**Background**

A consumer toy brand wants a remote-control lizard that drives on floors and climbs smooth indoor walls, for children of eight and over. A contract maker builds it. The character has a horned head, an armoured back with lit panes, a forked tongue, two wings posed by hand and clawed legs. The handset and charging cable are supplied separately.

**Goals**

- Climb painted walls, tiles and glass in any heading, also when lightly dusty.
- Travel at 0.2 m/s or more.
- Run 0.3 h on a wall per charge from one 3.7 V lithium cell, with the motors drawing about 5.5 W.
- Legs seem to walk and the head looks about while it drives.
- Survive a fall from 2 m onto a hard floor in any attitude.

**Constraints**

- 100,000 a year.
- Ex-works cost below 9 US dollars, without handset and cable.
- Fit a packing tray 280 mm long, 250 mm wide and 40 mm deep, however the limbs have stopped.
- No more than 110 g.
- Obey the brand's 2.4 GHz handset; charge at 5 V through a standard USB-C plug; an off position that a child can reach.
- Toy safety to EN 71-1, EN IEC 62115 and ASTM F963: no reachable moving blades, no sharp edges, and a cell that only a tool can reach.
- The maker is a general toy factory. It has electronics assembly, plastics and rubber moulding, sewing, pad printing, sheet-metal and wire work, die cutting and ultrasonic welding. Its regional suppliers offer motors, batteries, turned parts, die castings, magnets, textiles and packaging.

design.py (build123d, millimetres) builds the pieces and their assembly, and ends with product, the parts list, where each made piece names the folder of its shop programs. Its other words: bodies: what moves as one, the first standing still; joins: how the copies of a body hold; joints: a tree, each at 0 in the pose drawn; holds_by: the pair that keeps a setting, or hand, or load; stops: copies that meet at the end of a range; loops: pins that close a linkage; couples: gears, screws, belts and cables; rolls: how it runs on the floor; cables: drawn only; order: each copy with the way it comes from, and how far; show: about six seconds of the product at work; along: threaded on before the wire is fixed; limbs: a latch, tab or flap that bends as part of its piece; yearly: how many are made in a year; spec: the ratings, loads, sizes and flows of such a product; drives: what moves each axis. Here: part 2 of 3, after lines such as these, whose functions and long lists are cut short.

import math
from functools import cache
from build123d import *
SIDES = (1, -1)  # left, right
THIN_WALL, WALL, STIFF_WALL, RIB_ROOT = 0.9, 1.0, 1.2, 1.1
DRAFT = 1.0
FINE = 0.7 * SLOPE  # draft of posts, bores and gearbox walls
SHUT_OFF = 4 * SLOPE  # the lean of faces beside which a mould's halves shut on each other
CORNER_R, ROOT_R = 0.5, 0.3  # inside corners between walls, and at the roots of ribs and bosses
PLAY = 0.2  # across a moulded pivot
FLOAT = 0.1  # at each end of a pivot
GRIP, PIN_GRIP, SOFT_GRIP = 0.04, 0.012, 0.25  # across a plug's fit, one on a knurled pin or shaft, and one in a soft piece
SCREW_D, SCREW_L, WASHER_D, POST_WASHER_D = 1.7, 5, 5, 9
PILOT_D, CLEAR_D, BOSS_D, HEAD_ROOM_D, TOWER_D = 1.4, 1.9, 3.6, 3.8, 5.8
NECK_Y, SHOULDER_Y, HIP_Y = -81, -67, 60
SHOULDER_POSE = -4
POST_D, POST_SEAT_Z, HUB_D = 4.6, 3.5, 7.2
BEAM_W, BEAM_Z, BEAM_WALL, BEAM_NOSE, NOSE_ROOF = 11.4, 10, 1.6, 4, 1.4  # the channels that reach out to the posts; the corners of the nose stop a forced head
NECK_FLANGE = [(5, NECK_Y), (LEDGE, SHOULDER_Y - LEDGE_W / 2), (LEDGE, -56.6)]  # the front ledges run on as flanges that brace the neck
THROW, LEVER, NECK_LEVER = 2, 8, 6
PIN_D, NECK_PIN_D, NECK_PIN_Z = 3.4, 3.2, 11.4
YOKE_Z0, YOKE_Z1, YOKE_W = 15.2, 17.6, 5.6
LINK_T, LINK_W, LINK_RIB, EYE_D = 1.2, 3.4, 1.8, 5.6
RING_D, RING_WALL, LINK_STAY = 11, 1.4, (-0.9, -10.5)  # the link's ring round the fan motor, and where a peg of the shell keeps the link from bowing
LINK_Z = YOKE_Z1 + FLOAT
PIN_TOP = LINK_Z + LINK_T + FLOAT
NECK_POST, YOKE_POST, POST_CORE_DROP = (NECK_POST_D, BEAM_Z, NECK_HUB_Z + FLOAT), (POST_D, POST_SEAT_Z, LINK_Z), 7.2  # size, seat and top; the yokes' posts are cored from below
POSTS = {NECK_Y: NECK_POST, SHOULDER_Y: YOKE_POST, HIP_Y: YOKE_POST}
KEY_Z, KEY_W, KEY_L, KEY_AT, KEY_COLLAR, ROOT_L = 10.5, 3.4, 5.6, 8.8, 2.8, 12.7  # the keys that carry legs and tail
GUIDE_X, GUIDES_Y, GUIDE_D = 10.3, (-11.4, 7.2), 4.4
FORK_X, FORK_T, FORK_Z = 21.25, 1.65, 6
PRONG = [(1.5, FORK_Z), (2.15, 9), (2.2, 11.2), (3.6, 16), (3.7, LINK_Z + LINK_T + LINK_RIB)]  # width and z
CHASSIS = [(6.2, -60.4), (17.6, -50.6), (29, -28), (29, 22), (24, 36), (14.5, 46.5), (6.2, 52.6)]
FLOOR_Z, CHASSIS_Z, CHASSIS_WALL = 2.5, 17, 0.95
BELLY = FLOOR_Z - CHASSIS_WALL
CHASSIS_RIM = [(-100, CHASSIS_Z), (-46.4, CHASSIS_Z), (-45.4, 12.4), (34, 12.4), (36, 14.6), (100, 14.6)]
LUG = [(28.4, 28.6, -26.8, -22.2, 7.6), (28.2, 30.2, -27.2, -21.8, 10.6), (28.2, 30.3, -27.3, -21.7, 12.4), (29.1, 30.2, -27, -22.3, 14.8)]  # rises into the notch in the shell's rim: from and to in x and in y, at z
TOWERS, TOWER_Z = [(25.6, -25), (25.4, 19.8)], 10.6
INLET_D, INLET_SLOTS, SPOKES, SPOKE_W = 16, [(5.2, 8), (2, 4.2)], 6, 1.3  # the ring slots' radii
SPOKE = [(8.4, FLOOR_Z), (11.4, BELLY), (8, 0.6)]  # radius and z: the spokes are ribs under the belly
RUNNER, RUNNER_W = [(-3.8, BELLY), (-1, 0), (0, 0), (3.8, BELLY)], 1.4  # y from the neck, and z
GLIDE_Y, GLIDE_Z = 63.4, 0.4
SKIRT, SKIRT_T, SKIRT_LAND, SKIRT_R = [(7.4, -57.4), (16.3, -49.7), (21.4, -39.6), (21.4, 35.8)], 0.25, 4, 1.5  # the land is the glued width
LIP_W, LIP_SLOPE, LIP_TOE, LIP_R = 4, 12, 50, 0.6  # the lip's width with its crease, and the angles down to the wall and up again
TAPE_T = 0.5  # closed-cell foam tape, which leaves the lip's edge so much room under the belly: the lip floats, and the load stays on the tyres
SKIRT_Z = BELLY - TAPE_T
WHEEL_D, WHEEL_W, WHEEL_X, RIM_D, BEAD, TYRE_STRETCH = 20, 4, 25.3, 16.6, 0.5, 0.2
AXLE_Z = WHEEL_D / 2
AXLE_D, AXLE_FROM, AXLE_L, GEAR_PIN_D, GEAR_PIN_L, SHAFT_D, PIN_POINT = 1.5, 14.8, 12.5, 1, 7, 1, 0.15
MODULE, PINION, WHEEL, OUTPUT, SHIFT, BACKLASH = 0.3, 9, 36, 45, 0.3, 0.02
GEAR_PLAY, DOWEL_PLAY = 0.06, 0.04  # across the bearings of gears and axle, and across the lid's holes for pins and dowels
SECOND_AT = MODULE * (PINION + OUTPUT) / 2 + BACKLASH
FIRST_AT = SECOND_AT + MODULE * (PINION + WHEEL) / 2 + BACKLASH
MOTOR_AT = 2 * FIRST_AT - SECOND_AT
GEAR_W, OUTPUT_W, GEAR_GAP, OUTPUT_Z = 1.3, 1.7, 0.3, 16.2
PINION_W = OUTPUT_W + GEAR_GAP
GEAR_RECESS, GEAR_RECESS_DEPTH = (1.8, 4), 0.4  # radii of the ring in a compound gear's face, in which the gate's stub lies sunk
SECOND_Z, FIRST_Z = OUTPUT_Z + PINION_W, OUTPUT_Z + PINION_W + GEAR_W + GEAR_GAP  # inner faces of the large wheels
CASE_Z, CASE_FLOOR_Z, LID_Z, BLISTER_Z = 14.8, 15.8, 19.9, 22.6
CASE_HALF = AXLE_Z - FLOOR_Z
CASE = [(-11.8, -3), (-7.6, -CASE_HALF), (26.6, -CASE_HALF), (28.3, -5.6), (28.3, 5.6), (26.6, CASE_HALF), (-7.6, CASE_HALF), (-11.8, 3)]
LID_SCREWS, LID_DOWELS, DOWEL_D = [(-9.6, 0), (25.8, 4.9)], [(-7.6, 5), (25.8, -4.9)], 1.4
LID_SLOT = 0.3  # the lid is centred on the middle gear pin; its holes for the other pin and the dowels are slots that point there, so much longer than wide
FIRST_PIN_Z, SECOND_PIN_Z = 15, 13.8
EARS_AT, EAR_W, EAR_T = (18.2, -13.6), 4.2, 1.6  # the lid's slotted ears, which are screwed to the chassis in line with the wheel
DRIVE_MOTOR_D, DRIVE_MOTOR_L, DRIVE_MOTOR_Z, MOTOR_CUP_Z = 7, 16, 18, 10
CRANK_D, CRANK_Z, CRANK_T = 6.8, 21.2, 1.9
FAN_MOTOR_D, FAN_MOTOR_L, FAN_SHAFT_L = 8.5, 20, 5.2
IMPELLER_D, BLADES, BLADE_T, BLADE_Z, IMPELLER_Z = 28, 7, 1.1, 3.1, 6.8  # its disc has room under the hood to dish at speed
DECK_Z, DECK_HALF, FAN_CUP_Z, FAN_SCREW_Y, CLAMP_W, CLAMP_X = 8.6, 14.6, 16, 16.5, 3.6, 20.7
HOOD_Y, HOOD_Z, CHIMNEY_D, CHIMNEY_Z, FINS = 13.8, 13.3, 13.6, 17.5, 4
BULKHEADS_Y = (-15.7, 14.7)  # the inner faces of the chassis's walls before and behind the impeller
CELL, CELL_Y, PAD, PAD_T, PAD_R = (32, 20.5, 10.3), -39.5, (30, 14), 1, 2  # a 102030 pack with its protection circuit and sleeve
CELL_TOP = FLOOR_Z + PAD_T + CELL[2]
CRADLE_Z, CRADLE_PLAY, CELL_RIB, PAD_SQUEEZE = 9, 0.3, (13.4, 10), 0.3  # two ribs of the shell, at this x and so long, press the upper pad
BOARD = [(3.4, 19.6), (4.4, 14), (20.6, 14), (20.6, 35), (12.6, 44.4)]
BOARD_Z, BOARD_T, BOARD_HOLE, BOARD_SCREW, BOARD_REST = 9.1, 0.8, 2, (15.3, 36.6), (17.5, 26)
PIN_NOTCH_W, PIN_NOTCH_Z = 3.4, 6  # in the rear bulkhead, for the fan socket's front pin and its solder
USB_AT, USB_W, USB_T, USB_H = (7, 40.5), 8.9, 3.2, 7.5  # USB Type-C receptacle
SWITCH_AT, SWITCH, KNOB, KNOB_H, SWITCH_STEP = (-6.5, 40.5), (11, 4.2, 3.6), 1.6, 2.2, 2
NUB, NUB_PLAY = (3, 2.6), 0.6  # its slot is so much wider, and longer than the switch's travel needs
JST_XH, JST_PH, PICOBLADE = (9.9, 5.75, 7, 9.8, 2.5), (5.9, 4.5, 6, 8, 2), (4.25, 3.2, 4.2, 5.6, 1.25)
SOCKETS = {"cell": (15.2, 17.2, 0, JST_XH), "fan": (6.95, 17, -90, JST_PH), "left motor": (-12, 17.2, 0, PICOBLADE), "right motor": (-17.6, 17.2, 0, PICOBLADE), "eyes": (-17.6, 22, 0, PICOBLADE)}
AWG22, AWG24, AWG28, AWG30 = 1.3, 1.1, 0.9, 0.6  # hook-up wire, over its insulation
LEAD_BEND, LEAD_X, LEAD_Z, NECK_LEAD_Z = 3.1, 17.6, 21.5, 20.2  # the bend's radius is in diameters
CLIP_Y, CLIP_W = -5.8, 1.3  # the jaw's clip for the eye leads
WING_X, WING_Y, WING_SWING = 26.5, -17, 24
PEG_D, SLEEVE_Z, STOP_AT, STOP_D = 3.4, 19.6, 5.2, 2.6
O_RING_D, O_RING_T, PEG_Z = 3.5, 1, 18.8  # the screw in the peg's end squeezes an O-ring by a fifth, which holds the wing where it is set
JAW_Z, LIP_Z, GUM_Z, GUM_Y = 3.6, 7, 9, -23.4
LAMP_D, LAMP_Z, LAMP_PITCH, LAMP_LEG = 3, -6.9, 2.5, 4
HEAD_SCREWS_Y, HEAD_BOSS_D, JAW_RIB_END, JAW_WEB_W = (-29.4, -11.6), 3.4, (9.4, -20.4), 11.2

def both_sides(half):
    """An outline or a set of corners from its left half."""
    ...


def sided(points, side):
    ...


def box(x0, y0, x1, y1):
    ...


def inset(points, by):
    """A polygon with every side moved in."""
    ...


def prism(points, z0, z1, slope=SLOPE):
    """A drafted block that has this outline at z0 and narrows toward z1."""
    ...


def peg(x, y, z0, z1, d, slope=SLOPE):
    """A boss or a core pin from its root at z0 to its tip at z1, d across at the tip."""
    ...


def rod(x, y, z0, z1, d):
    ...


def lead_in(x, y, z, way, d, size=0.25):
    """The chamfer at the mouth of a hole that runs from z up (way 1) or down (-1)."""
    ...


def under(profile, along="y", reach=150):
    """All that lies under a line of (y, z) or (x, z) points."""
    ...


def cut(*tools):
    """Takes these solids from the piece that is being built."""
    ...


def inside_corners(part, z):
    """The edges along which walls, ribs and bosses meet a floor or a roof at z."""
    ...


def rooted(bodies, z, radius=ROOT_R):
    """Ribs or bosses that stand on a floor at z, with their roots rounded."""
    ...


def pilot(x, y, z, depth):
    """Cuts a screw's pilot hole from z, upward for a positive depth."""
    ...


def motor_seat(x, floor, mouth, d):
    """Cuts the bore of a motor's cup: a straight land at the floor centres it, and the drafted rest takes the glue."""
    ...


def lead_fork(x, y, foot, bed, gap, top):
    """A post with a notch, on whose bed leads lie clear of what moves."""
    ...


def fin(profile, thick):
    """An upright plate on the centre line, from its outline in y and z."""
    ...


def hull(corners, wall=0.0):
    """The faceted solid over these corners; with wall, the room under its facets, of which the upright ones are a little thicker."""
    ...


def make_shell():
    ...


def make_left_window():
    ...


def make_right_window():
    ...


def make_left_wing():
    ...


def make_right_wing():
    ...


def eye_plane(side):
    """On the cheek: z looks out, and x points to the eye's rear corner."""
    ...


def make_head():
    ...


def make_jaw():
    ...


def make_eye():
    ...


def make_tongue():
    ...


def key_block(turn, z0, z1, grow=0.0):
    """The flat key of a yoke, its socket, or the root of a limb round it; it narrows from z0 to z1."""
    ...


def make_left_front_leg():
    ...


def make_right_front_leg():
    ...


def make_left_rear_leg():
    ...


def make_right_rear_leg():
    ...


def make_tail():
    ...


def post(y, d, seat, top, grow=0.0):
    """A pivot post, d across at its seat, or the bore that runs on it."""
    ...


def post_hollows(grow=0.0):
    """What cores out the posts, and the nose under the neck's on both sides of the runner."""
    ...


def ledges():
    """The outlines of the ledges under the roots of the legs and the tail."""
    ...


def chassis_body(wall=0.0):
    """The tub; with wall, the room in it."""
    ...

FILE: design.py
def make_chassis():
    front, rear, half = CHASSIS[0][1], CHASSIS[-1][1], BEAM_W / 2
    with BuildPart() as chassis:
        add(chassis_body())
        cut(prism(box(-40, -47, 40, 60), 0, 30, 0) - under(CHASSIS_RIM))
        # Channels out to the neck, shoulder and hip posts, each with a pad on the wall
        add([prism(outline, BEAM_Z, BEAM_Z - STIFF_WALL) for outline in ledges()])
        pad = rooted([prism(inset(both_sides(CHASSIS), -0.3), BEAM_Z, CHASSIS_Z) & under(CHASSIS_RIM)], BEAM_Z, CORNER_R)[0]
        add([pad & prism(outline, BEAM_Z, CHASSIS_Z, -SHUT_OFF) for outline in (both_sides(NECK_FLANGE), box(-half, rear - WALL, half, HIP_Y))])
        for wall, way, end, thick, solid in ((front, -1, NECK_Y - BEAM_NOSE, BEAM_WALL, 2 * BEAM_NOSE), (rear, 1, HIP_Y + half, STIFF_WALL, STIFF_WALL)):
            add(prism(box(-half, wall - way * 0.8, half, end), BEAM_Z, BELLY))
            cut(prism(box(thick - half - 0.15, wall + way * 0.4, half - thick + 0.15, end - way * solid), BEAM_Z + CORNER_R, FLOOR_Z))
        cut(chassis_body(CHASSIS_WALL))
        for z in (FLOOR_Z, BEAM_Z - STIFF_WALL):
            fillet(inside_corners(chassis, z), CORNER_R)
        add([lead_fork(0, front + 0.3, CHASSIS_Z, NECK_LEAD_Z - AWG30 / 2, CLIP_W, NECK_LEAD_Z + 1), *(peg(0, y, FLOOR_Z, POST_SEAT_Z, POST_D + 2) for y in (SHOULDER_Y, HIP_Y))])
        for y, (d, seat, top) in POSTS.items():
            add(post(y, d, seat, top))
            pilot(0, y, top, STIFF_WALL - POST_CORE_DROP)
        cut(*post_hollows())
        fillet(inside_corners(chassis, BEAM_Z - NOSE_ROOF), CORNER_R)
        add([fin([(NECK_Y + y, z) for y, z in RUNNER], RUNNER_W), peg(0, GLIDE_Y, BELLY, GLIDE_Z, 1.2, 1.2)])
        # Air inlet, wheel slots, and openings for the switch and the charging socket
        with BuildSketch(Plane.XY.offset(BELLY)):
            for inner, outer in INLET_SLOTS:
                Circle(outer)
                Circle(inner, mode=Mode.SUBTRACT)
            with Locations((WHEEL_X, 0), (-WHEEL_X, 0)):
                RectangleRounded(WHEEL_W + 0.8, 15, 0.5)
            with Locations(USB_AT):
                SlotOverall(USB_W + 0.6, USB_T + 0.6)  # takes a USB Type-C receptacle
            with Locations(SWITCH_AT):
                Rectangle(NUB[0] + 2 * SWITCH_STEP + NUB_PLAY, NUB[1] + NUB_PLAY)
        extrude(amount=FLOOR_Z + CORNER_R - BELLY, mode=Mode.SUBTRACT)
        with PolarLocations(0, SPOKES // 2, angular_range=180):
            add(fin(both_sides(SPOKE), SPOKE_W))
        # The bulkheads that shut the impeller's room, and the front of the cell's cradle
        inner, outer, nose, tail = CASE_Z - FLOAT, LID_Z + WALL + FLOAT, -CASE[3][0] - FLOAT, -CASE[0][0] + FLOAT
        (before, behind), rib = BULKHEADS_Y, RIB_ROOT
        cell_x, cell_front, cell_back = CELL[0] / 2 + CRADLE_PLAY, CELL_Y - CELL[1] / 2 - CRADLE_PLAY, CELL_Y + CELL[1] / 2 + CRADLE_PLAY
        add(rooted([prism(box(-inner, y, inner, y + rib), FLOOR_Z, DECK_Z, FINE) for y in (before - rib, behind)], FLOOR_Z))
        add(rooted([prism(box(-8, cell_front - rib, 8, cell_front), FLOOR_Z, CRADLE_Z, FINE)], FLOOR_Z))
        # The rear bulkhead rises to the board, which it backs against the push of the plugs, and is notched under the fan socket
        fan_x = SOCKETS["fan"][0]
        add([prism(sided(box(fan_x, behind, inner, behind + rib), side), FLOOR_Z, BOARD_Z, FINE) for side in SIDES])
        cut(prism(box(fan_x - PIN_NOTCH_W / 2, behind - WALL, fan_x + PIN_NOTCH_W / 2, behind + rib + WALL), BOARD_Z, PIN_NOTCH_Z))
        for side in SIDES:
            add(hull([(side * x, y, z) for x0, x1, y0, y1, z in LUG for x, y in box(x0, y0, x1, y1)]))
            # Sunk screws of the shell
            for x, y in sided(TOWERS, side):
                add(rooted([peg(x, y, FLOOR_Z, TOWER_Z + 0.8, TOWER_D - 0.2, FINE)], FLOOR_Z)[0] & chassis_body(CHASSIS_WALL / 2))
                add(prism(sided(box(abs(x), y - 2, 28.4, y + 2), side), FLOOR_Z, TOWER_Z + 0.8))
                cut(peg(x, y, BELLY, TOWER_Z - 1.1, HEAD_ROOM_D - 0.2, FINE), rod(x, y, BELLY, TOWER_Z, CLEAR_D), peg(x, y, TOWER_Z + 0.8, TOWER_Z, BOSS_D, 0.2))
            # Ribs that locate a gearbox, the rest of the cradle, and the bosses under the gearbox's ears
            for outline, top in ((box(inner - rib, CASE_HALF, inner, behind + rib), DECK_Z), (box(inner - 0.5, tail, LID_Z - 0.3, tail + rib), 8),
                                 (box(cell_x + 0.7, nose - rib, outer, nose), 6), (box(outer, -6, outer + rib, 6), 3.9),
                                 (box(6, cell_back, inner, cell_back + rib), CRADLE_Z), (box(cell_x, CELL_Y - 5, cell_x + rib, CELL_Y + 5), CRADLE_Z)):
                add(rooted([prism(sided(outline, side), FLOOR_Z, top, FINE)], FLOOR_Z))
            cut(prism(sided(box(inner, -CASE[2][0], outer, -CASE[1][0]), side), FLOOR_Z, FLOOR_Z + ROOT_R, -FINE))  # a gearbox's seat stays flat up to its ribs
            for at in EARS_AT:
                seat = AXLE_Z - EAR_T / 2
                add([*rooted([peg(side * WHEEL_X, -at, FLOOR_Z, seat, BOSS_D - 0.2, FINE)], FLOOR_Z), prism(sided(box(WHEEL_X, -at - rib / 2, 28.4, -at + rib / 2), side), FLOOR_Z, seat - 0.5, FINE)])
                pilot(side * WHEEL_X, -at, seat, FLOOR_Z - seat)
            # Bosses and rests of the board and the fan housing
            add(rooted([peg(side * BOARD_SCREW[0], BOARD_SCREW[1], FLOOR_Z, BOARD_Z, BOSS_D), peg(side * BOARD_REST[0], BOARD_REST[1], FLOOR_Z, BOARD_Z, 2),
                        peg(0, side * FAN_SCREW_Y, FLOOR_Z, DECK_Z, BOSS_D)], FLOOR_Z))
            pilot(side * BOARD_SCREW[0], BOARD_SCREW[1], BOARD_Z, FLOOR_Z - BOARD_Z)
            pilot(0, side * FAN_SCREW_Y, DECK_Z, FLOOR_Z - DECK_Z)
    return chassis.part


def skirt_outline(by, z):
    """A rounded outline, so far inside the root of the lip."""
    with BuildSketch(Plane.XY.offset(z)) as outline:
        Polygon(*inset(both_sides(SKIRT), LIP_W + by), align=None)
        fillet(outline.vertices(), SKIRT_R)
    return outline.sketch


def lip_line(toe_z):
    """The lip's face toward the wall, in y and z across the front of the skirt, drawn on up to toe_z."""
    front, flat = SKIRT[0][1], SKIRT_Z - SKIRT_T
    with BuildLine() as line:
        heel = CenterArc((front, LIP_R), LIP_R, -90 - LIP_TOE, LIP_TOE + LIP_SLOPE)
        PolarLine(heel @ 0, toe_z - (heel @ 0).Y, 180 - LIP_TOE, length_mode=LengthMode.VERTICAL)
        slope = PolarLine(heel @ 1, flat - (heel @ 1).Y, LIP_SLOPE, length_mode=LengthMode.VERTICAL)
        Line(slope @ 1, (front + LIP_W, flat))
    return line.wire()


def make_skirt():
    with BuildPart() as skirt:
        with BuildSketch(Plane.YZ) as section:
            with BuildLine():
                add(lip_line(SKIRT_Z))
                offset(amount=SKIRT_T, side=Side.LEFT)
            make_face()
            split(bisect_by=Plane.ZX.offset(SKIRT_Z), keep=Keep.BOTTOM)
        sweep(section.sketch, skirt_outline(0, SKIRT_Z).wire())
        extrude(skirt_outline(0, SKIRT_Z) - skirt_outline(SKIRT_LAND, SKIRT_Z), -SKIRT_T)
    return skirt.part


def make_skirt_tape():
    with BuildPart() as tape:
        extrude(skirt_outline(0, 0) - skirt_outline(SKIRT_LAND, 0), TAPE_T, dir=(0, 0, 1))
    return tape.part


def clamp_room(side):
    """Where a gearbox stands under an arm of the fan housing."""
    return prism(sided(box(DECK_HALF, GUIDES_Y[0] - CLAMP_W, CLAMP_X + 3, GUIDES_Y[0] + CLAMP_W), side), DECK_Z, AXLE_Z + CASE_HALF)


def arm_block(side, inner, foot):
    """An arm of the fan housing, from this x outward and down to this z."""
    middle = GUIDES_Y[0] + 0.2
    return prism(sided(box(inner, middle - CLAMP_W / 2, CLAMP_X, middle + CLAMP_W / 2), side), AXLE_Z + CASE_HALF + STIFF_WALL, foot, -SHUT_OFF)


def hood_room():
    """The room under the hood's roof, round the cone in which the motor's seat hangs."""
    roof, wide = HOOD_Z - THIN_WALL, HOOD_Y - THIN_WALL - 0.05
    with BuildPart() as room:
        add(prism(box(-CLAMP_X - 3, -wide, CLAMP_X + 3, wide), DECK_Z, roof, SHUT_OFF))
        cut(Solid.make_cone(FAN_MOTOR_D / 2 + STIFF_WALL, CHIMNEY_D / 2 + 0.5, roof - DECK_Z, Plane((0, 0, DECK_Z))))
        fillet(room.edges().group_by(Axis.Z)[-1], CORNER_R)
    return room.solid()


def make_fan_housing():
    """A hood between the gearboxes. It gathers the impeller's air and sends it up a chimney, along the motor's bare can, which stands between fins"""
    top, roof, rib, front = AXLE_Z + CASE_HALF + STIFF_WALL, HOOD_Z - THIN_WALL, WALL / 2, GUIDES_Y[0]
    with BuildPart() as housing:
        with BuildSketch(Plane.XY.offset(DECK_Z)):
            Polygon(*box(0.2 - DECK_HALF, BULKHEADS_Y[0] - WALL, DECK_HALF - 0.2, 0), align=None)
            SlotCenterToCenter(2 * FAN_SCREW_Y, BOSS_D + 0.8, rotation=90)
            with Locations((0, FAN_SCREW_Y), (0, -FAN_SCREW_Y)):
                Circle(CLEAR_D / 2, mode=Mode.SUBTRACT)
        extrude(amount=WALL)
        add([prism(box(-DECK_HALF, -HOOD_Y, DECK_HALF, HOOD_Y), DECK_Z, HOOD_Z), peg(0, 0, HOOD_Z, CHIMNEY_Z, CHIMNEY_D + 2 * THIN_WALL + 0.1, FINE)])
        for z in (DECK_Z + WALL, HOOD_Z):
            fillet(inside_corners(housing, z), CORNER_R)
        # The fork bar's guides, each tied to the chimney, and two arms that lie on the gearboxes and carry the leads
        for y in GUIDES_Y:
            tie = prism(box(0, -rib, math.hypot(GUIDE_X, y), rib), HOOD_Z, CHIMNEY_Z - 0.8, FINE).rotate(Axis.Z, math.degrees(math.atan2(y, GUIDE_X)))
            add([peg(GUIDE_X, y, HOOD_Z, YOKE_Z1, GUIDE_D - 0.2, FINE), rod(GUIDE_X, y, YOKE_Z1, PIN_TOP, PIN_D), *rooted([tie], HOOD_Z)])
            pilot(GUIDE_X, y, PIN_TOP, HOOD_Z - PIN_TOP)
        add(prism(box(GUIDE_X + 1, front - 1.2, DECK_HALF - 0.5, front + 1.2), HOOD_Z, CHIMNEY_Z - 0.8))
        for side, gap, bed in ((1, 2 * AWG22 + AWG28 + 0.4, LEAD_Z - AWG22 / 2), (-1, CLIP_W + 0.2, LEAD_Z - AWG30 / 2)):
            add(arm_block(side, DECK_HALF - WALL, roof) - clamp_room(side))
            add(lead_fork(side * LEAD_X, front, top, bed - 0.05, gap, LEAD_Z + 0.9))
        cut(peg(0, 0, CHIMNEY_Z, DECK_Z, CHIMNEY_D - 0.1, FINE))
        with PolarLocations(0, FINS):
            add(prism(box(3, -rib - 0.05, CHIMNEY_D / 2 + 0.5, rib + 0.05), DECK_Z, FAN_CUP_Z, FINE))
        add(peg(0, 0, DECK_Z, DECK_Z + WALL, FAN_MOTOR_D + WALL))
        cut(hood_room(), peg(0, 0, HOOD_Z - THIN_WALL, DECK_Z, 3.6))
        motor_seat(0, DECK_Z + WALL, FAN_CUP_Z, FAN_MOTOR_D)
    return housing.part


def make_impeller():
    inner, outer = INLET_D / 2 - 1.5, IMPELLER_D / 2 - 0.7
    with BuildPart() as impeller:
        with BuildSketch(Plane.XY.offset(IMPELLER_Z)):
            Circle(IMPELLER_D / 2)
        extrude(amount=WALL)
        with BuildSketch(Plane.XY.offset(IMPELLER_Z)):
            with BuildLine():
                sweep_back = ThreePointArc(*(Vector(r, 0).rotate(Axis.Z, -angle) for r, angle in ((inner, 0), ((inner + outer) / 2, 20), (outer, 38))))
            with PolarLocations(0, BLADES):
                SlotArc(sweep_back, BLADE_T)
        extrude(amount=BLADE_Z - IMPELLER_Z, taper=DRAFT)
        add(peg(0, 0, IMPELLER_Z, BLADE_Z + 1, 3.2))
        cut(rod(0, 0, BLADE_Z, IMPELLER_Z + WALL, SHAFT_D - PIN_GRIP), lead_in(0, 0, IMPELLER_Z + WALL, -1, SHAFT_D))
    return impeller.part


# ---------------------------------------------------------------- wheel drives

def gear_outline(teeth, shift):
    """Involute teeth of 20 degrees, the first on +x. A pinion's tips are shortened so that they don't come to a point."""
    pitch, addendum = MODULE * teeth / 2, 0.95 if teeth == PINION else 1.05
    base, tip, root = pitch * math.cos(math.radians(20)), pitch + MODULE * (addendum + shift), pitch - MODULE * (1.25 - shift)
    involute = lambda r: math.tan(a := math.acos(min(base / r, 1))) - a
    half = lambda r: (math.pi / 2 + 2 * shift * math.tan(math.radians(20)) - 0.05) / teeth + involute(pitch) - involute(r)
    at = lambda r, angle: Vector(r * math.cos(angle), r * math.sin(angle))
    start, edges = max(base, root), []
    for k in range(teeth):
        middle = 2 * math.pi * k / teeth
        for s in (-1, 1):
            edges.append(Edge.make_three_point_arc(*(at(r, middle + s * half(r)) for r in (start, (start + tip) / 2, tip))))
            if start > root:
                edges.append(Edge.make_line(at(root, middle + s * half(start)), at(start, middle + s * half(start))))
        edges += [Edge.make_line(at(tip, middle - half(tip)), at(tip, middle + half(tip))), Edge.make_line(at(root, middle + half(start)), at(root, middle + 2 * math.pi / teeth - half(start)))]
    return Face(Wire(edges))


def make_pinion():
    """It is pressed on with its gated end toward the motor, where the case is open."""
    with BuildPart() as pinion:
        extrude(gear_outline(PINION, SHIFT), OUTPUT_W, dir=(0, 0, 1))
        cut(rod(0, 0, 0, OUTPUT_W, SHAFT_D - PIN_GRIP))
    return pinion.part


def make_compound_gear():
    with BuildPart() as gear:
        extrude(gear_outline(WHEEL, -SHIFT), GEAR_W, dir=(0, 0, 1))
        extrude(gear_outline(PINION, SHIFT), PINION_W, dir=(0, 0, -1))
        with BuildSketch(Plane.XY.offset(GEAR_W)):
            Circle(GEAR_RECESS[1])
            Circle(GEAR_RECESS[0], mode=Mode.SUBTRACT)
        extrude(amount=-GEAR_RECESS_DEPTH, mode=Mode.SUBTRACT)
        cut(rod(0, 0, -PINION_W, GEAR_W, GEAR_PIN_D + GEAR_PLAY))
    return gear.part


def make_output_gear():
    length = LID_Z - FLOAT - OUTPUT_Z
    with BuildPart() as gear:
        extrude(gear_outline(OUTPUT, -SHIFT), OUTPUT_W, dir=(0, 0, 1))
        cut(peg(0, 0, 0, OUTPUT_W - WALL, MODULE * OUTPUT - 3))
        add(rod(0, 0, 0, length, 4))
        cut(rod(0, 0, 0, length, AXLE_D - PIN_GRIP), lead_in(0, 0, length, -1, AXLE_D, 0.2))
    return gear.part


def pointed_pin(d, length):
    with BuildPart() as pin:
        Cylinder(d / 2, length, align=(Align.CENTER, Align.CENTER, Align.MIN))
        chamfer(pin.edges().filter_by(GeomType.CIRCLE), PIN_POINT)
    return pin.part


def make_axle():
    return pointed_pin(AXLE_D, AXLE_L)


def make_gear_pin():
    return pointed_pin(GEAR_PIN_D, GEAR_PIN_L)


def make_gearbox_case():
    with BuildPart() as case:
        add(prism(CASE, CASE_Z, LID_Z, FINE))
        cut(prism(inset(CASE, RIB_ROOT), LID_Z, CASE_FLOOR_Z, FINE), prism(box(-4.4, -9, 4.4, 9), LID_Z, CASE_FLOOR_Z))
        add([peg(MOTOR_AT, 0, CASE_Z, z, DRIVE_MOTOR_D + 2.2 * WALL) for z in (MOTOR_CUP_Z, DRIVE_MOTOR_Z + STIFF_WALL)])
        motor_seat(MOTOR_AT, DRIVE_MOTOR_Z, MOTOR_CUP_Z, DRIVE_MOTOR_D)
        cut(rod(MOTOR_AT, 0, DRIVE_MOTOR_Z, LID_Z, 4))
        add(peg(SECOND_AT, 0, CASE_Z, SECOND_PIN_Z, 2.8))
        for x, d, hole, top in ((0, 4, AXLE_D + GEAR_PLAY, OUTPUT_Z), (SECOND_AT, 2.2, GEAR_PIN_D - PIN_GRIP, OUTPUT_Z), (FIRST_AT, 3.2, GEAR_PIN_D - PIN_GRIP, FIRST_Z - PINION_W)):
            add(rod(x, 0, CASE_FLOOR_Z, top - FLOAT, d))
            cut(rod(x, 0, SECOND_PIN_Z, top, hole), lead_in(x, 0, top - FLOAT, -1, hole, 0.15))
        for x, y in LID_SCREWS:
            add(peg(x, y, CASE_FLOOR_Z, LID_Z, BOSS_D))
            pilot(x, y, LID_Z, CASE_Z - LID_Z)
        for x, y in LID_DOWELS:
            add([peg(x, y, CASE_FLOOR_Z, LID_Z, DOWEL_D + 2), rod(x, y, LID_Z, LID_Z + 0.7, DOWEL_D), peg(x, y, LID_Z + 0.7, LID_Z + WALL, DOWEL_D - 0.3, 0.5)])
    return case.part


def lid_blister(wall):
    """The lid's bulge over the first wheel and the motor's pinion; with wall, the room under it."""
    with BuildPart() as blister:
        with BuildSketch(Plane.XY.offset(LID_Z)):
            for x, r in ((FIRST_AT, MODULE * WHEEL / 2 + 0.5), (MOTOR_AT, 2.1)):
                with Locations((x, 0)):
                    Circle(r + WALL - wall)
        extrude(amount=BLISTER_Z - LID_Z - wall)
    return blister.part


def lid_ear(x, foot):
    """An ear that stands out from the lid, with an open slot for its screw; it is EAR_T thick at the screw."""
    half, slot, tip = EAR_T / 2 + FINE * (WHEEL_X - foot), CLEAR_D / 2, WHEEL_X + 2
    with BuildPart() as ear:
        add(prism(box(x - EAR_W / 2, -half, x + EAR_W / 2, half), foot, tip, FINE))
        with BuildSketch(Plane.XZ):
            SlotCenterPoint((x, tip), (x, WHEEL_X), 2 * slot)
        extrude(amount=EAR_T, both=True, mode=Mode.SUBTRACT)
    return ear.part


def make_gearbox_lid():
    (front, rear), middle = EARS_AT, Vector(SECOND_AT, 0)
    with BuildPart() as lid:
        add([prism(inset(CASE, 0.05), LID_Z, LID_Z + WALL), lid_blister(0)])
        cut(lid_blister(WALL))
        add([rod(FIRST_AT, 0, FIRST_Z + GEAR_W + FLOAT, BLISTER_Z, 3), rod(SECOND_AT - 0.25, 0, SECOND_Z + GEAR_W + FLOAT, LID_Z, 2.2)])
        add([lid_ear(front, BLISTER_Z), lid_ear(rear, LID_Z + STIFF_WALL), prism(box(rear + 0.3, -2.2, rear + EAR_W / 2 + 0.2, 2.2), LID_Z, WHEEL_X - 2.1)])
        cut(rod(0, 0, LID_Z, BLISTER_Z, AXLE_D + GEAR_PLAY), lead_in(0, 0, LID_Z, 1, AXLE_D + GEAR_PLAY, 0.2))
        with BuildSketch(Plane.XY.offset(SECOND_Z)):
            with Locations(*LID_SCREWS):
                Circle(CLEAR_D / 2)
            with Locations(middle):
                Circle((GEAR_PIN_D + DOWEL_PLAY) / 2)
            for at, d in ((Vector(FIRST_AT, 0), GEAR_PIN_D), *((Vector(dowel), DOWEL_D) for dowel in LID_DOWELS)):
                SlotCenterPoint(at, at + (middle - at).normalized() * LID_SLOT / 2, d + DOWEL_PLAY)
        extrude(amount=BLISTER_Z - SECOND_Z, mode=Mode.SUBTRACT)
    return lid.part


def make_hub():
    rim, half = RIM_D / 2, WHEEL_W / 2
    profile = [(0, half), (1.8, half), (1.9, WALL / 2), (rim - WALL, WALL / 2), (rim - WALL + 0.1, half), (rim - 0.2, half), (rim, half - 0.3), (rim, BEAD), (rim + BEAD, 0.25)]
    with BuildPart() as hub:
        with BuildSketch(Plane.XZ):
            Polygon(*[(r, -z) for r, z in profile], *reversed(profile), align=None)
        revolve(axis=Axis.Z)
        cut(rod(0, 0, -half, half, AXLE_D - PIN_GRIP), lead_in(0, 0, -half, 1, AXLE_D))
    return hub.part


def make_tyre():
    """As moulded. Stretched onto the rim, its tread stands 0.16 further out, which is as much as the suction flattens it."""
    rim, half = RIM_D / 2 - TYRE_STRETCH, WHEEL_W / 2
    profile = [(rim + BEAD, 0.25), (rim, BEAD), (rim, half), (WHEEL_D / 2, half)]
    with BuildPart() as tyre:
        with BuildSketch(Plane.XZ) as section:
            Polygon(*[(r, -z) for r, z in profile], *reversed(profile), align=None)
            fillet(section.vertices().group_by(Axis.X)[-1], 0.6)
        revolve(axis=Axis.Z)
    return tyre.part


def make_crank():
    with BuildPart() as crank:
        with BuildSketch():
            with Locations((THROW, 0)):
                Circle(CRANK_D / 2)
        extrude(amount=CRANK_T)
        cut(rod(0, 0, 0, CRANK_T, AXLE_D - PIN_GRIP))
    return crank.part


# ---------------------------------------------------------------- linkage

def yoke(pins, keys, neck=False):
    """A hub with an arm toward each key, a link pin on the given sides, and at the shoulder the pin that turns the head."""
    reach = KEY_AT + 0.9  # the middle of an arm's round end
    with BuildPart() as part:
        with BuildSketch(Plane.XY.offset(YOKE_Z1)):
            SlotCenterPoint((0, 0), (reach, 0), YOKE_W)
        extrude(amount=YOKE_Z0 - YOKE_Z1, taper=DRAFT)
        end, width = (-NECK_LEVER, NECK_PIN_D + 1.2) if neck else (reach, YOKE_W - 0.2)
        with BuildSketch(Plane.XY.offset(YOKE_Z1)):
            SlotCenterPoint((0, end / 2), (0, end), width)
        extrude(amount=YOKE_Z0 - YOKE_Z1, taper=DRAFT)
        add(peg(0, 0, YOKE_Z1, YOKE_Z0, HUB_D + 0.2))
        add(peg(0, 0, YOKE_Z0, POST_SEAT_Z + FLOAT, HUB_D - 0.2, FINE))
        for turn in keys:
            add(key_block(turn, YOKE_Z0, KEY_Z))
        chamfer([e for e in part.edges() if abs(e.center().Z - KEY_Z) < 0.01 and e.bounding_box().size.Z < 0.01], 0.4)
        for side in pins:
            add(rod(side * LEVER, 0, YOKE_Z1, PIN_TOP, PIN_D))
            pilot(side * LEVER, 0, PIN_TOP, -7)
        if neck:
            add(peg(0, -NECK_LEVER, YOKE_Z0, NECK_PIN_Z, NECK_PIN_D - 0.05, FINE))
        cut(post(0, *YOKE_POST, PLAY), lead_in(0, 0, POST_SEAT_Z + FLOAT, 1, POST_D + PLAY))
    return part.part


def make_shoulder_yoke():
    return yoke(SIDES, (0, 180), neck=True)


def make_hip_yoke():
    return yoke((1,), (0, 90, 180))

def make_fork_bar():
    """It slides on two guides. The fork straddles the crank, and a thick arm and pad lead its force to the strap, whose rib keeps it from buckling."""
    gap, slot, wide, top = (CRANK_D + PLAY) / 2, PIN_D + PLAY, EYE_D + 0.2, PRONG[-1][1]
    clear = WASHER_D / 2 + THROW + 0.5  # of a guide's screw
    guide, pin = Vector(GUIDE_X, GUIDES_Y[0]), Vector(LEVER, SHOULDER_Y)
    ahead = (pin - guide).normalized()
    with BuildPart() as bar:
        with BuildSketch(Plane.YZ.offset(FORK_X)):
            Polygon(*both_sides([(gap + w, z) for w, z in PRONG]), align=None)
        extrude(amount=FORK_T)
        add(prism(box(FORK_X, -20, FORK_X + FORK_T, 20), top, FORK_Z, FINE), mode=Mode.INTERSECT)
        cut(prism(box(FORK_X - 1, -gap - 0.08, FORK_X + 3, gap + 0.08), FORK_Z, AXLE_Z + THROW + gap + 0.5, FINE))
        with BuildSketch(Plane.XY.offset(LINK_Z)):
            Polygon(*box(GUIDE_X - wide / 2, GUIDES_Y[0] + clear, GUIDE_X + wide / 2, GUIDES_Y[1] - clear), align=None)
            Polygon(*box(GUIDE_X, clear - GUIDES_Y[1], FORK_X + 0.5, GUIDES_Y[1] - clear), align=None)
        extrude(amount=top - LINK_Z)
        with BuildSketch(Plane.XY.offset(LINK_Z)):
            with Locations((GUIDE_X, sum(GUIDES_Y) / 2)):
                SlotCenterToCenter(GUIDES_Y[1] - GUIDES_Y[0] + 2 * THROW + PLAY, wide, rotation=90)
            SlotCenterPoint((guide + pin) / 2, pin, LINK_W)
            with Locations((LEVER - 0.15, SHOULDER_Y)):
                SlotOverall(wide + 0.4, wide)
                SlotOverall(slot + 0.4, slot, mode=Mode.SUBTRACT)
            with Locations(*((GUIDE_X, y) for y in GUIDES_Y)):
                SlotCenterToCenter(2 * THROW + PLAY, slot, rotation=90, mode=Mode.SUBTRACT)
        extrude(amount=LINK_T)
        with BuildSketch(Plane.XY.offset(LINK_Z)):
            start, end = guide + ahead * (clear + LINK_T / 2), pin - ahead * (WASHER_D / 2 + 1)
            SlotCenterPoint((start + end) / 2, end, LINK_T)
        extrude(amount=LINK_T + LINK_RIB)
    return bar.part


def make_link():
    """A rib on its back keeps it from buckling. Its ring passes round the fan motor, where the chimney and a peg of the shell stay its middle."""
    ends = [Vector(-LEVER, SHOULDER_Y), Vector(LEVER, HIP_Y)]
    middle, ahead = (ends[0] + ends[1]) / 2, (ends[1] - ends[0]).normalized()
    with BuildPart() as link:
        for wide, short, high in ((LINK_W, 0, LINK_T), (LINK_T, WASHER_D / 2 + 1, LINK_T + LINK_RIB)):
            with BuildSketch(Plane.XY.offset(LINK_Z)):
                SlotCenterPoint(middle, ends[1] - ahead * short, wide)
                SlotCenterToCenter(2 * THROW, RING_D + 2 * RING_WALL, rotation=90)
                SlotCenterToCenter(2 * THROW, RING_D, rotation=90, mode=Mode.SUBTRACT)
            extrude(amount=high)
        add([rod(end.X, end.Y, LINK_Z, LINK_Z + LINK_T, EYE_D) for end in ends])
        cut(*(rod(end.X, end.Y, LINK_Z, PIN_TOP, PIN_D + PLAY) for end in ends))
    return link.part


# ---------------------------------------------------------------- electrics and bought parts

def make_board():
    with BuildPart() as board:
        with BuildSketch():
            Polygon(*both_sides(BOARD), align=None)
            with Locations(*both_sides([BOARD_SCREW])):
                Circle(BOARD_HOLE / 2, mode=Mode.SUBTRACT)
        extrude(amount=BOARD_T)
    return board.part


def make_slider():
    with BuildPart() as slider:
        with BuildSketch(Plane.XY.offset(FLOOR_Z + PLAY)):
            RectangleRounded(NUB[0] + 4 * SWITCH_STEP + NUB_PLAY, NUB[1] + 2, 1)
        extrude(amount=STIFF_WALL)
        add([prism(box(-NUB[0] / 2, -NUB[1] / 2, NUB[0] / 2, NUB[1] / 2), FLOOR_Z + 0.5, BELLY - 0.4, 0), prism(box(-2, -2, 2, 2), FLOOR_Z + 0.5, BOARD_Z - SWITCH[2] - PLAY)])
        half = (KNOB - GRIP / 2) / 2
        cut(prism(box(-half, -half, half, half), BOARD_Z - SWITCH[2] - KNOB_H - 0.2, BOARD_Z, 0))
    return slider.part


def make_cell_pad():
    with BuildPart() as pad:
        with BuildSketch():
            RectangleRounded(*PAD, PAD_R)
        extrude(amount=PAD_T)
    return pad.part


def make_cell():
    with BuildPart() as cell:
        Box(*CELL, align=(Align.CENTER, Align.CENTER, Align.MIN))
        fillet(cell.edges().filter_by(Axis.X), 1.5)
    return cell.part


def motor_can(d, length):
    """A coreless motor with its end cap; its face is at z = 0, and its shaft points up."""
    with BuildPart() as can:
        add(rod(0, 0, -length, 0, d))
        chamfer(can.edges().filter_by(GeomType.CIRCLE), 0.3)
        add(rod(0, 0, 0, 0.5, 2.6))
        cut(rod(0, 0, -length + 2, 0.5, SHAFT_D + 0.05))
    return can.part


def motor_shaft(length, out):
    with BuildPart() as shaft:
        add(rod(0, 0, -length + 2.05, out, SHAFT_D))
    return shaft.part


def screw(length, washer=0):
    """A pan-head screw for plastics, with a cross recess; washer: the diameter of its flange."""
    head = [(washer / 2, 0), (washer / 2, 0.4), (1.6, 0.4)] if washer else [(1.6, 0)]
    with BuildPart() as part:
        with BuildSketch(Plane.XZ):
            Polygon((0, -length), (0.15, -length), (SCREW_D / 2, 1.36 - length), (SCREW_D / 2, 0), *head, (1.6, 0.82), (1.1, 1.41), (0, 1.41), align=None)
        revolve(axis=Axis.Z)
        cut(prism(box(-0.9, -0.2, 0.9, 0.2), 0.7, 1.5, 0), prism(box(-0.2, -0.9, 0.2, 0.9), 0.7, 1.5, 0))
    return part.part


def make_o_ring():
    with BuildPart() as ring:
        Torus((O_RING_D + O_RING_T) / 2, O_RING_T / 2)
    return ring.part


def make_lamp():
    with BuildPart() as lamp:
        add(rod(0, 0, 0, 5.16, LAMP_D))
        fillet(lamp.edges().sort_by(Axis.Z)[-1], 1.45)
        add([rod(0, 0, 0, 1, 3.8), *(prism(box(x - 0.25, -0.25, x + 0.25, 0.25), -LAMP_LEG, 0, 0) for x in (-LAMP_PITCH / 2, LAMP_PITCH / 2))])
    return lamp.part


def make_usb_socket():
    with BuildPart() as socket:
        with BuildSketch():
            SlotOverall(USB_W, USB_T)
        extrude(amount=-USB_H)
        with BuildSketch(Plane.XY.offset(-USB_H)):
            SlotOverall(8.34, 2.56)  # USB Type-C mouth and tongue
            Rectangle(6.7, 0.7, mode=Mode.SUBTRACT)
        extrude(amount=6.2, mode=Mode.SUBTRACT)
    return socket.part


def make_switch_body():
    with BuildPart() as body:
        Box(*SWITCH, align=(Align.CENTER, Align.CENTER, Align.MAX))
        cut(prism(box(-KNOB / 2 - SWITCH_STEP, -KNOB / 2 - 0.05, KNOB / 2 + SWITCH_STEP, KNOB / 2 + 0.05), -SWITCH[2], -1.5, 0))
    return body.part


def make_switch_knob():
    with BuildPart() as knob:
        add(prism(box(-KNOB / 2, -KNOB / 2, KNOB / 2, KNOB / 2), -SWITCH[2] - KNOB_H, -1.5, 0))
    return knob.part


def plug_block(kind, grip=0.0):
    """The part of a plug that stands in its socket, with its key."""
    w, t = (kind[0] + grip) / 2 - 0.5, (kind[1] + grip) / 2 - 0.5
    return prism([(-w, -t), (w, -t), (w, t), (0.5, t), (0.5, t + 0.3), (-0.5, t + 0.3), (-0.5, t), (-w, t)], 1.2, kind[2], 0)


@cache
def socket(kind):
    with BuildPart() as header:
        Box(*kind[:3], align=(Align.CENTER, Align.CENTER, Align.MIN))
        cut(plug_block(kind))
    return header.part


@cache
def plug(kind):
    wide, deep, low, high, _ = kind
    with BuildPart() as housing:
        add([plug_block(kind, GRIP), prism(box(-wide / 2, 0.5 - deep / 2, wide / 2, deep / 2 - 0.5), low, high, 0)])
    return housing.part


# ---------------------------------------------------------------- places

def swung(y, lever, angle):
    """Where a pin lies, lever to the left of the pivot at y, when its yoke has turned by angle."""
    return Vector(0, y) + Vector(lever, 0).rotate(Axis.Z, angle)


def hip_angle(shoulder_angle):
    reach = Vector(0, HIP_Y) - swung(SHOULDER_Y, -LEVER, shoulder_angle)
    link = math.hypot(2 * LEVER, HIP_Y - SHOULDER_Y)
    return math.degrees(math.atan2(reach.Y, reach.X) - math.acos((link ** 2 - reach.length ** 2 - LEVER ** 2) / (2 * LEVER * reach.length)))


def neck_angle(shoulder_angle):
    turn = math.radians(shoulder_angle)
    return -math.degrees(math.atan2(NECK_LEVER * math.sin(turn), SHOULDER_Y - NECK_Y - NECK_LEVER * math.cos(turn)))


def swing(follows=lambda angle: angle):
    most = math.degrees(math.asin(THROW / LEVER))
    return sorted(round(follows(end) - follows(SHOULDER_POSE), 1) for end in (-most, most))


HIP_POSE, NECK_POSE = hip_angle(SHOULDER_POSE), neck_angle(SHOULDER_POSE)
BAR_PIN, FRONT_PIN, REAR_PIN = swung(SHOULDER_Y, LEVER, SHOULDER_POSE), swung(SHOULDER_Y, -LEVER, SHOULDER_POSE), swung(HIP_Y, LEVER, HIP_POSE)
BAR_POSE = BAR_PIN.Y - SHOULDER_Y
CRANK_POSE = -math.degrees(math.acos(-BAR_POSE / THROW))
LINK_POSE = Vector(2 * LEVER, HIP_Y - SHOULDER_Y).get_signed_angle(REAR_PIN - FRONT_PIN, Vector(0, 0, 1))
SHOULDER, HIP, NECK = Location((0, SHOULDER_Y, 0), SHOULDER_POSE), Location((0, HIP_Y, 0), HIP_POSE), Location((0, NECK_Y, 0), NECK_POSE)
GEARBOXES = [Plane((0, 0, AXLE_Z), x_dir=(0, -1, 0), z_dir=(side, 0, 0)).location for side in SIDES]
WINGS = [Location((WING_X, WING_Y, 0)), Location((-WING_X, WING_Y, 0), WING_SWING)]
EYES = [NECK * eye_plane(side).location for side in SIDES]
FLIP = Rot(180, 0, 0)
BOARD_TOP, FAN_Z = BOARD_Z + BOARD_T, DECK_Z + WALL
ON_BOARD = {name: Location((x, y, BOARD_TOP), turn) for name, (x, y, turn, _) in SOCKETS.items()}

if __name__ == "__main__":
    case, lid, compound, pinion, output, axle = make_gearbox_case(), make_gearbox_lid(), make_compound_gear(), make_pinion(), make_output_gear(), make_axle()
    hub, tyre, gear_pin, eye, lamp, o_ring, cell_pad = make_hub(), make_tyre(), make_gear_pin(), make_eye(), make_lamp(), make_o_ring(), make_cell_pad()
    drive_can, drive_shaft = motor_can(DRIVE_MOTOR_D, DRIVE_MOTOR_L), motor_shaft(DRIVE_MOTOR_L, FIRST_Z + GEAR_W - DRIVE_MOTOR_Z)
    pan_screw, pivot_screw, post_screw = screw(SCREW_L), screw(SCREW_L, WASHER_D), screw(SCREW_L, POST_WASHER_D)
    assembly = Compound(children=[
        Location() * make_chassis(),  # Chassis-1
        Location() * make_skirt(),  # Skirt-1
        Pos(0, 0, SKIRT_Z) * make_skirt_tape(),  # Skirt tape-1
        Location() * make_shell(),  # Shell-1
        Location() * make_left_window(),  # Left window-1
        Location() * make_right_window(),  # Right window-1
        WINGS[0] * make_left_wing(),  # Left wing-1
        WINGS[1] * make_right_wing(),  # Right wing-1
        *[at * Pos(0, 0, (SLEEVE_Z + PEG_Z) / 2) * o_ring for at in WINGS],  # Wing ring
        NECK * make_head(),  # Head-1
        NECK * make_jaw(),  # Jaw-1
        NECK * make_tongue(),  # Tongue-1
        *[at * eye for at in EYES],  # Eye
        *[at * Pos(0, 0, LAMP_Z) * lamp for at in EYES],  # Eye lamp
        SHOULDER * make_shoulder_yoke(),  # Shoulder yoke-1
        SHOULDER * make_left_front_leg(),  # Left front leg-1
        SHOULDER * make_right_front_leg(),  # Right front leg-1
        HIP * make_hip_yoke(),  # Hip yoke-1
        HIP * make_left_rear_leg(),  # Left rear leg-1
        HIP * make_right_rear_leg(),  # Right rear leg-1
        HIP * make_tail(),  # Tail-1
        Pos(0, BAR_POSE) * make_fork_bar(),  # Fork bar-1
        Location(FRONT_PIN, LINK_POSE) * Pos(LEVER, -SHOULDER_Y) * make_link(),  # Link-1
        *[at * case for at in GEARBOXES],  # Gearbox case
        *[at * lid for at in GEARBOXES],  # Gearbox lid
        *[at * Pos(MOTOR_AT, 0, DRIVE_MOTOR_Z) * drive_can for at in GEARBOXES],  # Drive motor
        *[at * Pos(MOTOR_AT, 0, DRIVE_MOTOR_Z) * drive_shaft for at in GEARBOXES],  # Drive rotor
        *[at * Pos(MOTOR_AT, 0, FIRST_Z - GEAR_GAP + OUTPUT_W) * FLIP * pinion for at in GEARBOXES],  # Pinion
        *[at * Pos(x, 0, z) * compound for at in GEARBOXES for x, z in ((FIRST_AT, FIRST_Z), (SECOND_AT, SECOND_Z))],  # Compound gear
        *[at * Pos(x, 0, z) * gear_pin for at in GEARBOXES for x, z in ((FIRST_AT, FIRST_PIN_Z), (SECOND_AT, SECOND_PIN_Z))],  # Gear pin
        *[at * Pos(0, 0, OUTPUT_Z) * output for at in GEARBOXES],  # Output gear
        *[at * Pos(0, 0, AXLE_FROM) * axle for at in GEARBOXES],  # Axle
        GEARBOXES[0] * Location((0, 0, CRANK_Z), CRANK_POSE) * make_crank(),  # Crank-1
        *[at * Pos(0, 0, WHEEL_X) * hub for at in GEARBOXES],  # Hub
        *[at * Pos(0, 0, WHEEL_X) * tyre for at in GEARBOXES],  # Tyre
        Location() * make_fan_housing(),  # Fan housing-1
        Pos(0, 0, FAN_Z) * FLIP * motor_can(FAN_MOTOR_D, FAN_MOTOR_L),  # Fan motor-1
        Pos(0, 0, FAN_Z) * FLIP * motor_shaft(FAN_MOTOR_L, FAN_SHAFT_L),  # Fan rotor-1
        Location() * make_impeller(),  # Impeller-1
        *[Pos(0, CELL_Y, z) * cell_pad for z in (FLOOR_Z, CELL_TOP)],  # Cell pad
        Pos(0, CELL_Y, FLOOR_Z + PAD_T) * make_cell(),  # Cell-1
        Pos(0, 0, BOARD_Z) * make_board(),  # Board-1
        Pos(*USB_AT, BOARD_Z) * make_usb_socket(),  # Charging socket-1
        Pos(*SWITCH_AT, BOARD_Z) * make_switch_body(),  # Mode switch-1
        Pos(*SWITCH_AT, BOARD_Z) * make_switch_knob(),  # Switch knob-1
        Pos(*SWITCH_AT) * make_slider(),  # Slider-1
        ON_BOARD["cell"] * socket(JST_XH),  # Power socket-1
        ON_BOARD["cell"] * plug(JST_XH),  # Power plug-1
        ON_BOARD["fan"] * socket(JST_PH),  # Fan socket-1
        ON_BOARD["fan"] * plug(JST_PH),  # Fan plug-1
        *[ON_BOARD[name] * socket(kind) for name, (*_, kind) in SOCKETS.items() if kind is PICOBLADE],  # Socket
        *[ON_BOARD[name] * plug(kind) for name, (*_, kind) in SOCKETS.items() if kind is PICOBLADE],  # Plug
        *[at * Pos(x, y, LID_Z + WALL) * pan_screw for at in GEARBOXES for x, y in LID_SCREWS],  # Gearbox screw
        *[Pos(side * WHEEL_X, -at, AXLE_Z + EAR_T / 2) * pan_screw for side in SIDES for at in EARS_AT],  # Drive screw
        *[Pos(0, side * FAN_SCREW_Y, FAN_Z) * pan_screw for side in SIDES],  # Fan screw
        *[Pos(x, y, BOARD_TOP) * pan_screw for x, y in both_sides([BOARD_SCREW])],  # Board screw
        *[NECK * Pos(0, y, LIP_Z - 1.1) * FLIP * pan_screw for y in HEAD_SCREWS_Y],  # Head screw
        *[Pos(x, y, TOWER_Z - 1.1) * FLIP * pan_screw for x, y in both_sides(TOWERS)],  # Shell screw
        *[Pos(0, y, top) * post_screw for y, (*_, top) in POSTS.items()],  # Post screw
        *[Pos(GUIDE_X, y, PIN_TOP) * pivot_screw for y in GUIDES_Y],  # Guide screw
        *[Pos(pin.X, pin.Y, PIN_TOP) * pivot_screw for pin in (BAR_PIN, FRONT_PIN, REAR_PIN)],  # Link screw
        *[at * Pos(0, 0, PEG_Z) * FLIP * pivot_screw for at in WINGS],  # Wing screw
    ])


# ---------------------------------------------------------------- the product

GREY, GREEN, WHITE, BLACK = "#57585c plastic", "#a6e838 plastic", "white plastic", "black plastic"
UP, DOWN, LEFT, AHEAD, BACK = [0, 0, 1], [0, 0, -1], [1, 0, 0], [0, -1, 0], [0, 1, 0]
DRIVE_MOTOR = "coreless DC motor 7 x 16, 3.7 V, 0.15 A, 20000 rpm, knurled 1 mm shaft"
FAN_MOTOR = "coreless DC motor 8.5 x 20, 3.7 V, 1.2 A, 35000 rpm, knurled 1 mm shaft"
MODE_SWITCH = "slide switch SP3T, 2 mm steps with detents, 6 V 0.3 A"


def made(name, material, finish, **flags):
    return {name: {"folder": name.lower().replace(" ", "_"), "material": material, "finish": finish, **flags}}


def washer_screw(name, flange, grams):
    return {name: {"bought": f"washer-head tapping screw {SCREW_D} x {SCREW_L}, {flange} mm flange", "material": "steel", "finish": "zinc steel", "grams": grams,
                   "threads": [{"male": True, "d": SCREW_D, "pitch": -0.75, "from": [0, 0, 0], "to": [0, 0, -SCREW_L]}]}}


def copies(name, *numbers):
    return [f"{name}-{n}" for n in numbers]


def point(place, *local):
    return list((place * Pos(*local)).position)


def put(names, way, travel):
    return {"put": names if isinstance(names, list) else [names], "from": list(way), "travel": travel}


def drive(n, hand, side):
    """Bodies, joins, joints, gear stages and assembly of one wheel drive."""
    wheel, second, first, rotor = (f"{hand} {name}" for name in ("wheel", "second gear", "first gear", "rotor"))
    first_gear, second_gear = copies("Compound gear", 2 * n - 1, 2 * n)
    pins, screws = copies("Gear pin", 2 * n - 1, 2 * n), copies("Gearbox screw", 2 * n - 1, 2 * n)
    case, lid, can, shaft, pinion, output, axle, hub, tyre = (f"{name}-{n}" for name in ("Gearbox case", "Gearbox lid", "Drive motor", "Drive rotor", "Pinion", "Output gear", "Axle", "Hub", "Tyre"))
    crank, out, inward = ["Crank-1"] * (side > 0), [side, 0, 0], [-side, 0, 0]
    return {
        "bodies": {wheel: [axle, output, hub, tyre, *crank], second: [second_gear], first: [first_gear], rotor: [shaft, pinion]},
        # Shafts, axles and pins bite with knurls, which aren't drawn
        "joins": [[can, case, "glue"], *([a, b, "press"] for a, b in ((pinion, shaft), (output, axle), (hub, axle), (tyre, hub), *((pin, case) for pin in pins), *((c, axle) for c in crank)))],
        "joints": [{"name": name, "type": "hinge", "on": "frame", "moves": name, "at": [side * x, -y, AXLE_Z], "axis": LEFT}
                   for name, x, y in ((wheel, LID_Z, 0), (second, SECOND_Z, SECOND_AT), (first, FIRST_Z, FIRST_AT), (rotor, DRIVE_MOTOR_Z, MOTOR_AT))],
        "couples": [{"follows": second, "drive": wheel, "ratio": -OUTPUT / PINION, "between": [second_gear, output]},
                    {"follows": first, "drive": second, "ratio": -WHEEL / PINION, "between": [first_gear, second_gear]},
                    {"follows": rotor, "drive": first, "ratio": -WHEEL / PINION, "between": [pinion, first_gear]}],
        # 0.17 mN m at the motor (0.8 stalled), 80:1, 65% through three stages
        "drives": [{"joint": wheel, "by": [can, shaft], "rated": 0.009, "peak": 0.04, "speed": 1500, "brake": False}],
        "order": [{"group": f"{hand} motor", "steps": [{"put": [can, shaft]}, put(pinion, out, 5)]},
                  {"group": f"{hand} axle", "steps": [{"put": [axle]}, put(output, inward, 8)]},
                  {"group": f"{hand} tyre", "steps": [{"put": [hub]}, put(tyre, out, 6)]},
                  {"group": f"{hand} drive", "steps": [{"put": [case]}, put(pins, out, 10), put(f"@{hand} motor", inward, 16), put(f"@{hand} axle", out, 10), put(second_gear, out, 8),
                                                       put(first_gear, out, 8), put(lid, out, 10), put(screws, out, 8), *(put(c, out, 8) for c in crank), put(f"@{hand} tyre", out, 8)]}],
    }


def lead(colour, d, corners):
    """A wire in straight runs, bent round each corner. What lies ahead of the neck turns with the head."""
    corners = [Vector(p) for p in corners]
    runs = [(b - a).normalized() for a, b in zip(corners, corners[1:])]
    stations = [(corners[0], runs[0])]
    for corner, before, after in zip(corners[1:], runs, runs[1:]):
        back = LEAD_BEND * d * math.tan(math.radians(before.get_angle(after)) / 2) + 0.1
        stations += [(corner - before * back, before), (corner + after * back, after)]
    stations.append((corners[-1], runs[-1]))
    return {"d": d, "finish": f"{colour} plastic", "through": [["head" if at.Y < NECK_Y else "frame", list(at), list(way)] for at, way in stations]}


def harness(connector, wires, rise, *corners, ends=((), (), ())):
    """Wires that rise from a plug, close up, and run side by side round the given corners; ends: where each goes on alone."""
    x, y, turn, (*_, high, pitch) = SOCKETS[connector]
    middle = [Vector(p) for p in ((x, y, BOARD_TOP + high), (x, y, rise), *corners)]
    runs = [(b - a).normalized() for a, b in zip(middle, middle[1:])]
    across, offsets, close = Vector(1, 0, 0).rotate(Axis.Z, turn), [], (wires[0][1] + wires[1][1]) / 2 + 0.05
    for k, (before, after) in enumerate(zip(runs[:1] + runs, runs + runs[-1:])):
        mitre = (before + after).normalized()
        offsets.append((across - before * (across.dot(mitre) / before.dot(mitre))) * (pitch if k < 2 else close))
        across -= mitre * (2 * across.dot(mitre))
    return [lead(colour, d, [*(p + offset * (k - (len(wires) - 1) / 2) for p, offset in zip(middle, offsets)), *end]) for k, ((colour, d), end) in enumerate(zip(wires, ends))]


def lamp_leg(eye, leg, short=0.0):
    """A point on the rear (1) or front (-1) leg of an eye's lamp, so far short of its tip."""
    return point(EYES[eye], leg * LAMP_PITCH / 2, 0, LAMP_Z - LAMP_LEG + short)


MOTOR_TAIL, CELL_LEADS_Y, FAN_CAP_Z = DRIVE_MOTOR_Z - DRIVE_MOTOR_L, CELL_Y + CELL[1] / 2 - 3, FAN_Z + FAN_MOTOR_L - 1.5
CELL_WIRES, FAN_WIRES, THIN_WIRES = [("red", AWG22), ("yellow", AWG28), ("black", AWG22)], [("red", AWG24), ("black", AWG24)], [("red", AWG30), ("black", AWG30)]
HEADERS, PLUGS = ([f"Power {name.lower()}-1", f"Fan {name.lower()}-1", *copies(name, 1, 2, 3)] for name in ("Socket", "Plug"))
DRIVES = [drive(1, "left", 1), drive(2, "right", -1)]
of_drives = lambda word: [entry for one in DRIVES for entry in one[word]]

product = {
    "name": "Wall-climbing remote-control lizard",
    "yearly": 100000,
    "pieces": {
        **made("Chassis", "ABS", GREY), **made("Shell", "ABS", GREY), **made("Left wing", "TPE", GREY), **made("Right wing", "TPE", GREY),
        **made("Left window", "SAN", "#dcdde6 plastic"), **made("Right window", "SAN", "#dcdde6 plastic"),
        **made("Head", "ABS", GREY), **made("Jaw", "ABS", GREEN), **made("Eye", "SAN", "#a01410 plastic"), **made("Tongue", "TPE", "#d81e14 plastic"),
        **made("Left front leg", "TPE", GREEN), **made("Right front leg", "TPE", GREEN), **made("Left rear leg", "TPE", GREEN), **made("Right rear leg", "TPE", GREEN),
        **made("Tail", "TPE", GREEN), **made("Shoulder yoke", "ABS", GREY), **made("Hip yoke", "ABS", GREY),
        **made("Fork bar", "acetal (POM)", BLACK), **made("Link", "acetal (POM)", BLACK), **made("Crank", "PA6", WHITE),
        **made("Gearbox case", "ABS", BLACK), **made("Gearbox lid", "ABS", BLACK), **made("Pinion", "PA6", WHITE),
        **made("Compound gear", "PA6", WHITE), **made("Output gear", "acetal (POM)", WHITE),
        **made("Axle", "cold-heading steel C10C", "steel"), **made("Gear pin", "cold-heading steel C10C", "steel"),
        **made("Hub", "ABS", BLACK), **made("Tyre", "silicone", "black rubber"), **made("Fan housing", "ABS", BLACK), **made("Impeller", "ABS", WHITE),
        **made("Skirt", "fabric", "white fabric"), **made("Skirt tape", "foam", "white foam"), **made("Cell pad", "foam", "black foam"), **made("Slider", "ABS", BLACK), **made("Board", "FR4", "green plastic"),
        "Drive motor": {"bought": DRIVE_MOTOR, "material": "steel", "finish": "steel", "grams": 2.5},
        "Drive rotor": {"bought": DRIVE_MOTOR, "material": "steel", "finish": "steel", "grams": 0.1},
        "Fan motor": {"bought": FAN_MOTOR, "material": "steel", "finish": "steel", "grams": 4.8},
        "Fan rotor": {"bought": FAN_MOTOR, "material": "steel", "finish": "steel", "grams": 0.15},
        "Cell": {"bought": "lithium-polymer cell 102030, 3.7 V 600 mAh, 10 C, charge 2 C, with protection circuit and 10k thermistor on three leads, in a shrink sleeve", "finish": BLACK, "grams": 12},
        "Charging socket": {"bought": "USB-C receptacle, vertical, 5 V", "material": "steel", "finish": "steel", "grams": 0.5},
        "Mode switch": {"bought": MODE_SWITCH, "material": "steel", "finish": "steel", "grams": 0.35},
        "Switch knob": {"bought": MODE_SWITCH, "material": "PA6", "finish": BLACK, "grams": 0.05},
        "Power socket": {"bought": "JST header B3B-XH-A, 3 poles, 3 A", "material": "PA6", "finish": WHITE, "grams": 0.3},
        "Power plug": {"bought": "JST plug XHP-3, 3 poles, 3 A", "material": "PA6", "finish": WHITE, "grams": 0.2},
        "Fan socket": {"bought": "JST header B2B-PH-K, 2 poles, 2 A", "material": "PA6", "finish": WHITE, "grams": 0.12},
        "Fan plug": {"bought": "JST plug PHR-2, 2 poles, 2 A", "material": "PA6", "finish": WHITE, "grams": 0.1},
        "Socket": {"bought": "PicoBlade header 53047-0210, 2 poles, 1 A", "material": "PA6", "finish": WHITE, "grams": 0.06},
        "Plug": {"bought": "PicoBlade plug 51021-0200, 2 poles, 1 A", "material": "PA6", "finish": WHITE, "grams": 0.04},
        "Eye lamp": {"bought": "LED 3", "finish": "red plastic"},  # both come soldered to their leads and plug
        "Wing ring": {"bought": f"ORING {O_RING_D}x{O_RING_T}"},
        **{name: {"bought": f"TAPPING {SCREW_D}x{SCREW_L}"} for name in ("Gearbox screw", "Drive screw", "Fan screw", "Board screw", "Head screw", "Shell screw")},
        **washer_screw("Post screw", POST_WASHER_D, 0.31), **washer_screw("Guide screw", WASHER_D, 0.16), **washer_screw("Link screw", WASHER_D, 0.16), **washer_screw("Wing screw", WASHER_D, 0.16),
    },
    "bodies": {
        "frame": ["Chassis-1"], **DRIVES[0]["bodies"], **DRIVES[1]["bodies"],
        "fan": ["Fan rotor-1", "Impeller-1"],
        "fork bar": ["Fork bar-1"],
        "shoulder": ["Shoulder yoke-1", "Left front leg-1", "Right front leg-1", *copies("Link screw", 1, 2)],
        "link": ["Link-1"],
        "hip": ["Hip yoke-1", "Left rear leg-1", "Right rear leg-1", "Tail-1", "Link screw-3"],
        "head": ["Jaw-1", "Head-1", "Tongue-1", *(f"{name}-{n}" for name in ("Eye", "Eye lamp", "Head screw") for n in (1, 2))],
        "left wing": ["Left wing-1", "Wing ring-1", "Wing screw-1"],
        "right wing": ["Right wing-1", "Wing ring-2", "Wing screw-2"],
        "slider": ["Slider-1", "Switch knob-1"],
    },
